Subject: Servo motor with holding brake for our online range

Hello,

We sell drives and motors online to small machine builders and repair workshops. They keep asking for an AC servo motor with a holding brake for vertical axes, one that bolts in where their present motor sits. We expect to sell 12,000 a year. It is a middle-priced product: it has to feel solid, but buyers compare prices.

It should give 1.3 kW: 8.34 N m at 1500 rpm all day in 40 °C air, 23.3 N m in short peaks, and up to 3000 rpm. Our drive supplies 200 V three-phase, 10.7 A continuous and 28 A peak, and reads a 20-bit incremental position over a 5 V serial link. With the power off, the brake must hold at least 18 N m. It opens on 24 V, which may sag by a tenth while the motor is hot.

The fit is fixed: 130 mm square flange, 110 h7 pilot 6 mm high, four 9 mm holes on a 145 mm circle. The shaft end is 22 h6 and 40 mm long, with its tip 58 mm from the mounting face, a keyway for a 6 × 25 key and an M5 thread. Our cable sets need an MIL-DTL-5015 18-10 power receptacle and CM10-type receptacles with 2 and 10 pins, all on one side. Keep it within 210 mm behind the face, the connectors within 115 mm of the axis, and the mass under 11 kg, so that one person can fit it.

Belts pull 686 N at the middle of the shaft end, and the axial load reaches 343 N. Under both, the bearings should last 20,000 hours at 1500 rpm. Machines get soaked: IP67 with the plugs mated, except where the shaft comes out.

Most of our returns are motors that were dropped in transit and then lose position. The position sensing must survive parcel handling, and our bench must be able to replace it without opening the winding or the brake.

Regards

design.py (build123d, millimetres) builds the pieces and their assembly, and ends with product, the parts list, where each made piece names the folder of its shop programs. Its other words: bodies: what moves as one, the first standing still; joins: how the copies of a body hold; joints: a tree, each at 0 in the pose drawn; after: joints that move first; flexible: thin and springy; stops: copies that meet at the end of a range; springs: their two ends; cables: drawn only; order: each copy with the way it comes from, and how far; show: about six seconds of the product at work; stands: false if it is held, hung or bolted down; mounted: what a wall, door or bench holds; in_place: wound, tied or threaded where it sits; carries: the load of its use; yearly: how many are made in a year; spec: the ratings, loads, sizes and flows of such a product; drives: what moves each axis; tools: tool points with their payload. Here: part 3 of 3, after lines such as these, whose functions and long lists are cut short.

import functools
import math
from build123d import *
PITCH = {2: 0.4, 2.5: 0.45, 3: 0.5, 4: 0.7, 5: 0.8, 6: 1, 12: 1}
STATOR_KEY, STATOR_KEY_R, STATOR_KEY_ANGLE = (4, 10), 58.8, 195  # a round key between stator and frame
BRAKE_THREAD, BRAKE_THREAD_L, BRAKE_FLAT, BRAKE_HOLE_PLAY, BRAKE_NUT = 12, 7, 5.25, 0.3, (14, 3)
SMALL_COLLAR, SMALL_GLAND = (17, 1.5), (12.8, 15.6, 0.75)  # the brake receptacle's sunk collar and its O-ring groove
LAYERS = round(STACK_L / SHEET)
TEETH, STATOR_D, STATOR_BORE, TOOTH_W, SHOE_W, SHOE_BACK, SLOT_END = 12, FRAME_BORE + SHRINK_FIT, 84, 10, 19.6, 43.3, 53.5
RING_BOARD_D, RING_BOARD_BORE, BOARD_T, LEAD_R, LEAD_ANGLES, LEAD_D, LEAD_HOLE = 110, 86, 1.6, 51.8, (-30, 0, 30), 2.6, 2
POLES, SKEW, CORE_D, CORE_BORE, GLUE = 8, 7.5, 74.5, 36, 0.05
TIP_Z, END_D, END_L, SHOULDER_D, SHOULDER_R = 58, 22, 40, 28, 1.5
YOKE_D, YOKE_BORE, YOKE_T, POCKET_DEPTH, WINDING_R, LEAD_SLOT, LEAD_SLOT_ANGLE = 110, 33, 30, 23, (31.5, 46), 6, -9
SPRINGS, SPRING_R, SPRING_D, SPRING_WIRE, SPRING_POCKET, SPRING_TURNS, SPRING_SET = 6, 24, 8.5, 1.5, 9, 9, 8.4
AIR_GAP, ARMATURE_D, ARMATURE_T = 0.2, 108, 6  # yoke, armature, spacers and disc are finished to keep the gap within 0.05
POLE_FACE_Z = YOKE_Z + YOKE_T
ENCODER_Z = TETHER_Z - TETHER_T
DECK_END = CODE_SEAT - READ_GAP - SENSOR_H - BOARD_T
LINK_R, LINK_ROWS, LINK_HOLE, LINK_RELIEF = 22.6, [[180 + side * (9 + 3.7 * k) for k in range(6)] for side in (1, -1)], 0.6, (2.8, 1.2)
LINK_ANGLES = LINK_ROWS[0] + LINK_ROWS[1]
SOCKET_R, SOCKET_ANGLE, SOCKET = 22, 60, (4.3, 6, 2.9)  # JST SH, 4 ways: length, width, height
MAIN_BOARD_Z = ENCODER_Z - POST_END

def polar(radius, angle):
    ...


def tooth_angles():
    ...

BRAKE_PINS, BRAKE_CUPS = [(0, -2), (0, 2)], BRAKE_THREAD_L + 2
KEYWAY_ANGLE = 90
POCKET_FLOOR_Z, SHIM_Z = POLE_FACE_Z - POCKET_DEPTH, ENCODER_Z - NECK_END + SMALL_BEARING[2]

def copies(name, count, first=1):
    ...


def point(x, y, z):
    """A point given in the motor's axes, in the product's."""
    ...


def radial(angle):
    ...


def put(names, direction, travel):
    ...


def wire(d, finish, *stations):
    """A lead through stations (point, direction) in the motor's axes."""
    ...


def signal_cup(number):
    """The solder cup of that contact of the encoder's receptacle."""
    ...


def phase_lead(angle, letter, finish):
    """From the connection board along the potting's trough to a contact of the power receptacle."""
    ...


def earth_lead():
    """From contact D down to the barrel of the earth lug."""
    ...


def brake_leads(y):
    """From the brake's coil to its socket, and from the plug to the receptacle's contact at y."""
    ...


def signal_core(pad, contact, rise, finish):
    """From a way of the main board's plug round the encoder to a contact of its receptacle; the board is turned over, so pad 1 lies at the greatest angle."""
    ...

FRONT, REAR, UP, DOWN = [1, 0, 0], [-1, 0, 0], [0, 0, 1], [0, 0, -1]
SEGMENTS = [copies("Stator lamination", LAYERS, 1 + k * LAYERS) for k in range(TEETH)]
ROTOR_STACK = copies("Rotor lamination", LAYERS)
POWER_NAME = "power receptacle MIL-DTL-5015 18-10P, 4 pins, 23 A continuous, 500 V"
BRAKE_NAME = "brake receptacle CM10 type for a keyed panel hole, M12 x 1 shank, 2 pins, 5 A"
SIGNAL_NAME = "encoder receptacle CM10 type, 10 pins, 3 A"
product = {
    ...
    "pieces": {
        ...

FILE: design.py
        # chosen in steps of 0.05 to set the read gap
        "Encoder shim": {"bought": "bearing shim ring 12 x 14.5 x 1.5", "material": "steel", "finish": "steel", "grams": 0.6},
        "Bearing circlip": {"bought": "circlip DIN 471 20 x 1.2", "material": "spring steel", "finish": "blackened steel", "grams": 1.3, "flexible": True},
        "Hub circlip": {"bought": "circlip DIN 471 25 x 1.2", "material": "spring steel", "finish": "blackened steel", "grams": 1.9, "flexible": True},
        "Core key": {"bought": "parallel key DIN 6885 A 6 x 6 x 40", "material": "steel", "finish": "steel", "grams": 11},
        "Brake key": {"bought": "parallel key DIN 6885 A 6 x 6 x 14", "material": "steel", "finish": "steel", "grams": 3.6},
        "Dowel": {"bought": "ISO2338 3x6"},
        "Stator key": {"bought": "ISO2338 4x10"},
        "Brake pin": {"bought": "ISO2338 3x10"},
        "Index pin": {"bought": "ISO2338 2x6"},
        "Flange O-ring": {"bought": "ORING 116x1.5", "material": "rubber NBR"},
        "Housing O-ring": {"bought": "ORING 119x1.5", "material": "rubber NBR"},
        "Bearing O-ring": {"bought": "ORING 62x1.5", "material": "rubber NBR"},
        "Cup O-ring": {"bought": "ORING 69x1.5", "material": "rubber NBR"},
        "Receptacle O-ring": {"bought": "ORING 13x1", "material": "rubber NBR"},
        "Power gasket": {"bought": "flange gasket for MIL-DTL-5015 shell 18, 1 mm", "material": "rubber NBR", "finish": "black rubber", "grams": 0.7},
        "Encoder gasket": {"bought": "flange gasket for a CM10 receptacle, 1 mm", "material": "rubber NBR", "finish": "black rubber", "grams": 0.4},
        "Power receptacle": {"bought": POWER_NAME, "material": "aluminium", "finish": "#202224 paint", "grams": 28},
        "Power contact": {"bought": POWER_NAME, "material": "brass", "finish": "silver", "grams": 1},
        "Brake receptacle": {"bought": BRAKE_NAME, "material": "zinc", "finish": "#202224 paint", "grams": 6,
                             "threads": [{"male": True, "d": BRAKE_THREAD, "pitch": PITCH[BRAKE_THREAD], "from": [0, 0, -SMALL_COLLAR[1]], "to": [0, 0, -BRAKE_THREAD_L]}]},
        "Receptacle nut": {"bought": "panel nut M12 x 1, 14 across flats", "material": "brass", "finish": "nickel", "grams": 1.4,
                           "threads": [{"male": False, "d": BRAKE_THREAD, "pitch": PITCH[BRAKE_THREAD], "from": [0, 0, 0], "to": [0, 0, BRAKE_NUT[1]]}]},
        "Brake contact": {"bought": BRAKE_NAME, "material": "brass", "finish": "gold", "grams": 0.1},
        "Encoder receptacle": {"bought": SIGNAL_NAME, "material": "zinc", "finish": "#202224 paint", "grams": 10},
        "Encoder contact": {"bought": SIGNAL_NAME, "material": "brass", "finish": "gold", "grams": 0.06},
        "Board socket": {"bought": "keyed wire-to-board socket to the JST SH pattern, 4 ways, 1 A, 105 C", "material": "PA6", "finish": "white plastic", "grams": 0.1},
        "Lead plug": {"bought": "keyed wire-to-board plug to the JST SH pattern, 4 ways, 1 A, 105 C", "material": "PA6", "finish": "white plastic", "grams": 0.1},
        "Coil socket": {"bought": "keyed wire-to-wire socket, 2 ways, 2 A, 125 C", "material": "PBT-GF30", "finish": "white plastic", "grams": 0.2},
        "Coil plug": {"bought": "keyed wire-to-wire plug, 2 ways, 2 A, 125 C", "material": "PBT-GF30", "finish": "white plastic", "grams": 0.2},
        "Earth lug": {"bought": "crimp ring terminal M4 for 2 mm2", "material": "copper", "finish": "tin", "grams": 0.7},
        "Shield lug": {"bought": "crimp ring terminal M3 for 0.3 mm2", "material": "copper", "finish": "tin", "grams": 0.2},
        "Rating label": {"bought": "self-adhesive polyester label 36 x 27", "material": "PET", "finish": "white plastic", "grams": 0.2},
        "Serial label": {"bought": "self-adhesive polyester label 12 x 27", "material": "PET", "finish": "white plastic", "grams": 0.1},
        "Warning label": {"bought": "self-adhesive polyester label 26 x 37", "material": "PET", "finish": "white plastic", "grams": 0.2},
        "Frame screw": {"bought": "ISO4762 M6x25", "finish": "blackened steel"},
        "Frame washer": {"bought": "spring washer DIN 7980 6", "material": "spring steel", "finish": "blackened steel", "grams": 0.6},
        "Cup screw": {"bought": "ISO4762 M3x10", "finish": "blackened steel"},
        "Retainer screw": {"bought": "ISO4762 M3x20"},
        "Plate screw": {"bought": "ISO7380 M4x25"},
        "Yoke screw": {"bought": "ISO4762 M4x12", "finish": "blackened steel"},
        "Sealing washer": {"bought": "bonded seal M4, 7 x 1, steel ring with a nitrile lip", "material": "steel", "finish": "blackened steel", "grams": 0.2},
        "Centre screw": {"bought": "ISO4762 M4x10"},
        "Tether screw": {"bought": "ISO7045 M3x6"},
        "Foot screw": {"bought": "ISO7045 M2.5x5"},
        "Board screw": {"bought": "ISO7045 M2x4"},
        "Earth screw": {"bought": "ISO7045 M4x8"},
        "Earth washer": {"bought": "serrated lock washer DIN 6798 A 4.3", "material": "spring steel", "finish": "zinc steel", "grams": 0.1},
        "Connector screw": {"bought": "ISO7045 M3x10", "finish": "nickel"},
        "Long connector screw": {"bought": "ISO7045 M3x20", "finish": "nickel"},
        "Connector washer": {"bought": "spring washer JIS B 1251 M3", "material": "spring steel", "finish": "nickel", "grams": 0.1},
        "Receptacle screw": {"bought": "ISO7045 M2.5x6", "finish": "nickel"},
    },
    "bodies": {
        "housing": ["Rear housing-1"],
        "rotor": ["Shaft-1", "Core key-1", *ROTOR_STACK, *copies("Balance ring", 2), *copies("Magnet", 2 * POLES), "Magnet wrap-1",
                  "Front bearing inner-1", "Rear bearing inner-1", "Bearing circlip-1", "Brake hub-1", "Brake key-1", "Hub circlip-1", "Friction disc-1",
                  "Index pin-1", "Encoder hub-1", *copies("Encoder bearing inner", 2), "Encoder shim-1", "Code disc-1", "Centre screw-1"],
        "armature": ["Armature-1"],
    },
    "joins": [
        # the laminations' bonding varnish makes each stack one block; shaft, liners, magnets and potting are bonded to it
        *[[a, b, "glue"] for stack in (*SEGMENTS, ROTOR_STACK) for a, b in zip(stack, stack[1:])],
        *[[SEGMENTS[tooth_angles().index(STATOR_KEY_ANGLE)][layer], "Frame-1", how] for layer, how in ((LAYERS // 2, "press"), (LAYERS // 4, "glue"))],
        *[[f"Slot liner-{2 * k + side}", stack[LAYERS // 2], "glue"] for k, stack in enumerate(SEGMENTS) for side in (1, 2)],
        *[[f"Bobbin end-{2 * k + end}", stack[end - 2], "glue"] for k, stack in enumerate(SEGMENTS) for end in (1, 2)],
        *[[name, "Potting-1", "glue"] for name in copies("Coil", TEETH)],
        *[[name, "Connection board-1", "solder"] for name in copies("Coil", TEETH)],
        *[["Potting-1", stack[0], "glue"] for stack in SEGMENTS],
        *[[name, "Frame-1", "press"] for name in copies("Dowel", 2)],
        [ROTOR_STACK[0], "Shaft-1", "glue"],
        *[[name, "Shaft-1", "press"] for name in (*copies("Balance ring", 2), "Front bearing inner-1", "Rear bearing inner-1", "Index pin-1")],
        *[[f"Magnet-{1 + row * POLES + k}", ROTOR_STACK[LAYERS // 4 + row * LAYERS // 2], "glue"] for row in (0, 1) for k in range(POLES)],
        ["Magnet wrap-1", "Magnet-1", "glue"],  # bonded to all sixteen
        *[[name, "Brake yoke-1", "glue"] for name in ("Brake coil-1", "Coil socket-1")],
        ["Brake pin-1", "Brake yoke-1", "press"],
        *[[name, "Encoder hub-1", "glue"] for name in copies("Encoder bearing inner", 2)],
        ["Encoder bearing outer-1", "Encoder housing-1", "glue"],  # the other outer ring slides, pushed by its wave washer
        ["Code disc-1", "Encoder hub-1", "glue"],
        ["Emitter-1", "Main board-1", "solder"],
        ["Board socket-1", "Main board-1", "solder"],
        ["Lead plug-1", "Board socket-1", "press"], ["Coil plug-1", "Coil socket-1", "press"],  # friction locks, pulled apart by hand
        ["Rating label-1", "Frame-1", "glue"], ["Serial label-1", "Frame-1", "glue"], ["Warning label-1", "Encoder cup-1", "glue"],
    ],

    "joints": [
        # the springs shut the brake with 840 N; at 100 C and 21.6 V the coil's 490 ampere-turns pull the armature back with 1560 N,
        # with 1170 N at a gap of 0.3, and with 870 N at a gap worn to 0.38
        {"name": "brake", "type": "slide", "on": "housing", "moves": "armature", "at": point(0, 0, POLE_FACE_Z), "axis": REAR, "range": [0, AIR_GAP]},
        {"name": "shaft", "type": "hinge", "on": "housing", "moves": "rotor", "at": point(0, 0, 0), "axis": FRONT, "after": {"brake": AIR_GAP}},
    ],
    "stops": [
        {"joint": "brake", "at": 0, "between": ["Armature-1", "Friction disc-1"]},
        {"joint": "brake", "at": AIR_GAP, "between": ["Armature-1", "Brake yoke-1"]},
    ],
    "springs": [{"copy": f"Brake spring-{k + 1}", "from": ["housing", point(*polar(SPRING_R, k * 360 / SPRINGS), POCKET_FLOOR_Z)],
                 "to": ["armature", point(*polar(SPRING_R, k * 360 / SPRINGS), POLE_FACE_Z + AIR_GAP)]} for k in range(SPRINGS)],
    "drives": [
        # 132 turns a phase give 0.88 N m/A at 100 C: 10.7 A rated, 28 A peak
        {"joint": "shaft", "by": ["Coil-1", "Magnet-1"], "rated": 8.34, "peak": 23.3, "speed": 18000, "brake": True},
    ],
    "tools": [{"on": "Shaft-1", "at": point(0, 0, TIP_Z - END_L / 2), "payload_kg": 70}],
    # Rails, all from the servo drive's cabinet, which holds the fuses, the overload trip and the brake's surge absorber,
    # and whose safe torque off cuts the phases and drops the brake relay:
    #   U, V, W  200 V three-phase, 10.7 A, 28 A peak: power contacts A, B, C - 2 mm2 leads - connection board - 12 coils in star
    #   earth    power contact D - 2 mm2 lead - earth lug on the rear housing
    #   24 V     0.42 A, switched by the drive's brake relay: both brake contacts - 0.5 mm2 leads - plug and socket - brake coil
    #   5 V      0.15 A: encoder contacts 4 and 9, serial data on 1 and 2 - four cores - plug - main board, with a TVS array on the data pair; contact 10 - frame ground
    #            and twelve links to the detector board (supply, the emitter's regulated current, index, two pairs each of fine and coarse sine and cosine)
    #   3.3 V    from the main board's regulator: amplifiers, controller and line driver
    "cables": [
        phase_lead(LEAD_ANGLES[0], "A", "red plastic"),
        phase_lead(LEAD_ANGLES[1], "B", "white plastic"),
        phase_lead(LEAD_ANGLES[2], "C", "blue plastic"),
        earth_lead(),
        *[lead for _, y in BRAKE_PINS for lead in brake_leads(y)],
        signal_core(1, 4, 2, "red plastic"),  # +5 V
        signal_core(2, 9, 2.5, "black plastic"),  # 0 V
        signal_core(3, 1, 2, "light blue plastic"),  # serial data
        signal_core(4, 2, 0, "white plastic"),  # its complement
        # the frame ground's loop lets the cup come off
        wire(1, "green plastic", (signal_cup(10), (-1, 0, 0)), ((*polar(30.5, -55), -176), (*polar(1, -145), -0.3)),
             ((*polar(30.5, -95), -179), (*polar(1, -185), 0)), ((*polar(30.5, -115), -174), (0, 0, 1)), ((*polar(30.5, -100), -169.3), (*polar(1, -10), 0)),
             ((*polar(30.5, -66), -169.3), (*polar(1, 24), 0)), ((*polar(30.5, -58.5), -165.4), (0, 0, 1)),
             ((*polar(30.5, -66), ENCODER_Z - 1.2), (*polar(1, 204), 0)), ((5.4, -29.1, ENCODER_Z - 1.2), (*polar(1, 190), 0))),
        *[wire(0.5, "#c88a2a plastic", ((*polar(LINK_R, a), ENCODER_Z - DECK_END - BOARD_T), (0, 0, -1)), ((*polar(LINK_R, a), MAIN_BOARD_Z), (0, 0, -1)))
          for a in LINK_ANGLES],
    ],
    "order": [
        # the shaft is the base of the work: the anvil takes each press fit on the shaft itself
        {"put": ["Shaft-1"]},
        put("Index pin-1", radial(KEYWAY_ANGLE), 15),
        put("Balance ring-1", REAR, 105),
        put("Core key-1", radial(KEYWAY_ANGLE), 30),
        {"group": "core", "steps": [put(name, FRONT, 3) for name in ROTOR_STACK]},
        put("@core", FRONT, 140),
        put("Balance ring-2", FRONT, 85),
        *[put(f"Magnet-{1 + row * POLES + k}", radial(KEYWAY_ANGLE + (row - 0.5) * SKEW + k * 360 / POLES), 10) for row in (0, 1) for k in range(POLES)],
        {"put": ["Magnet wrap-1"], "in_place": "wound"},
        put(["Front bearing inner-1", "Front bearing outer-1"], FRONT, 80),
        put("Brake key-1", radial(KEYWAY_ANGLE), 40),
        put("Brake hub-1", REAR, 95),
        put("Hub circlip-1", REAR, 75),
        {"group": "brake", "steps": [
            {"put": ["Brake yoke-1"]},
            put("Brake pin-1", REAR, 15),
            put("Brake coil-1", FRONT, 30),
            put("Coil socket-1", radial(LEAD_SLOT_ANGLE), 15),
            put(copies("Brake spring", SPRINGS), FRONT, 30),
            put(copies("Brake spacer", 3), FRONT, 10),
            put("Armature-1", FRONT, 15),
            put("Friction disc-1", FRONT, 10),  # a square mandrel centres it on the yoke until the plate is screwed down
            put("Fixed plate-1", FRONT, 10),
            put(copies("Plate screw", 3), FRONT, 30)]},
        put("@brake", REAR, 90),  # over the hub, with the rotor standing on its output shoulder
        put("Bearing retainer-1", REAR, 40),
        put(["Rear bearing inner-1", "Rear bearing outer-1"], REAR, 35),  # pressed by its inner ring, against the output shoulder
        put("Bearing circlip-1", REAR, 20),
        put("Rear housing-1", REAR, 105),
        put(copies("Retainer screw", 4), REAR, 25),
        put(copies("Sealing washer", 3), REAR, 20),
        put(copies("Yoke screw", 3), REAR, 35),
        put("Housing O-ring-1", FRONT, 140),
        {"group": "stator", "steps": [
            *[step for k, stack in enumerate(SEGMENTS) for step in (
                {"group": f"pole {k + 1}", "steps": [
                    *[put(name, FRONT, 3) for name in stack],
                    put(copies("Slot liner", 2, 2 * k + 1), FRONT, 60),
                    put(f"Bobbin end-{2 * k + 1}", FRONT, 10),
                    put(f"Bobbin end-{2 * k + 2}", REAR, 10),
                    {"put": [f"Coil-{k + 1}"], "in_place": "wound"}]},
                put(f"@pole {k + 1}", FRONT, 80))],
            put("Connection board-1", REAR, 10),
            put("Stator key-1", REAR, 30),
            put("Frame-1", FRONT, 80),  # heated, over the stator's back spread with epoxy, and down to its shoulder
            {"put": ["Potting-1"], "in_place": "poured"},
            put("Dowel-1", FRONT, 15),
            put("Dowel-2", REAR, 15)]},
        put("@stator", FRONT, 155),
        put(copies("Frame washer", 4, 5), REAR, 80),
        put(copies("Frame screw", 4, 5), REAR, 100),
        put("Wave washer-1", FRONT, 65),
        {"group": "flange", "steps": [{"put": ["Front flange-1"]}, put("Flange O-ring-1", REAR, 10), put("Bearing O-ring-1", REAR, 15)]},
        put("@flange", FRONT, 85),
        put(copies("Frame washer", 4), FRONT, 20),
        put(copies("Frame screw", 4), FRONT, 40),
        put("Earth lug-1", UP, 15),
        put("Earth washer-1", UP, 15),
        put("Earth screw-1", UP, 20),
        put("Coil plug-1", radial(LEAD_SLOT_ANGLE), 25),
        put("Base gasket-1", UP, 10),
        {"group": "base", "steps": [
            {"put": ["Connector base-1"]},
            put("Receptacle O-ring-1", UP, 10),
            put(["Brake receptacle-1", *copies("Brake contact", 2)], UP, 15),
            put("Receptacle nut-1", DOWN, 10)]},
        put("@base", UP, 15),
        put("Power gasket-1", UP, 10),
        put(["Power receptacle-1", *copies("Power contact", 4)], UP, 15),
        put(copies("Connector washer", 8), UP, 35),
        put([*copies("Connector screw", 6), *copies("Long connector screw", 2)], UP, 45),
        {"group": "encoder", "steps": [
            {"put": ["Encoder housing-1"]},
            put(["Encoder bearing outer-1", "Encoder bearing inner-1"], REAR, 20),
            put("Encoder shim-1", REAR, 15),
            put("Encoder wave washer-1", REAR, 15),
            put(["Encoder bearing outer-2", "Encoder bearing inner-2"], REAR, 15),
            put("Detector board-1", REAR, 15),
            put(copies("Board screw", 2), REAR, 15),
            put("Encoder hub-1", REAR, 25),
            put("Code disc-1", REAR, 10),  # centred by its track under a camera, with its index on the hub's slot
            put("Dust ring-1", REAR, 15),
            {"group": "board", "steps": [{"put": ["Main board-1"]}, put("Board socket-1", REAR, 5), put("Emitter-1", REAR, 10)]},
            put("@board", REAR, 10),
            put(copies("Board screw", 3, 3), REAR, 10),
            put("Tether-1", FRONT, 10),
            put(copies("Foot screw", 2), FRONT, 10)]},
        put("@encoder", REAR, 20),
        put("Centre screw-1", REAR, 20),
        put("Shield lug-1", REAR, 30),
        put(copies("Tether screw", 2), REAR, 35),  # tightened with the rotor pulled onto a pole by direct current
        put("Lead plug-1", radial(SOCKET_ANGLE), 10),
        put("Cup O-ring-1", REAR, 30),
        {"group": "cup", "steps": [
            {"put": ["Encoder cup-1"]},
            put("Encoder gasket-1", UP, 10),
            put(["Encoder receptacle-1", *copies("Encoder contact", 10)], UP, 15),
            put(copies("Receptacle screw", 4), UP, 20)]},
        put("@cup", REAR, 35),
        put(copies("Cup screw", 4), REAR, 40),
        put(["Rating label-1", "Serial label-1"], UP, 10),
        put("Warning label-1", REAR, 10),
    ],
    "show": [
        {"move": {"brake": AIR_GAP}, "seconds": 0.4},
        {"move": {"shaft": 90}, "seconds": 0.8},
        {"move": {"shaft": -90}, "seconds": 1},
        {"move": {"shaft": 720}, "seconds": 3.4},
        {"move": {"brake": 0}, "seconds": 0.4},
    ],
    "stands": False,
    "mounted": ["Front flange-1"],
    "carries": [{"on": ["Shaft-1"], "newtons": 686}, {"on": ["Shaft-1"], "newtons": 343, "way": REAR}],
    "spec": {"size": [247, 130, 169], "grams": 9000, "volts": 200, "watts": 1300, "ip": 67,
             "mates": [["Front flange-1", "PCD 145"], ["Shaft-1", "M5"]],
             "loads": [{"joint": "shaft", "newton_metres": 23.3}]},
}
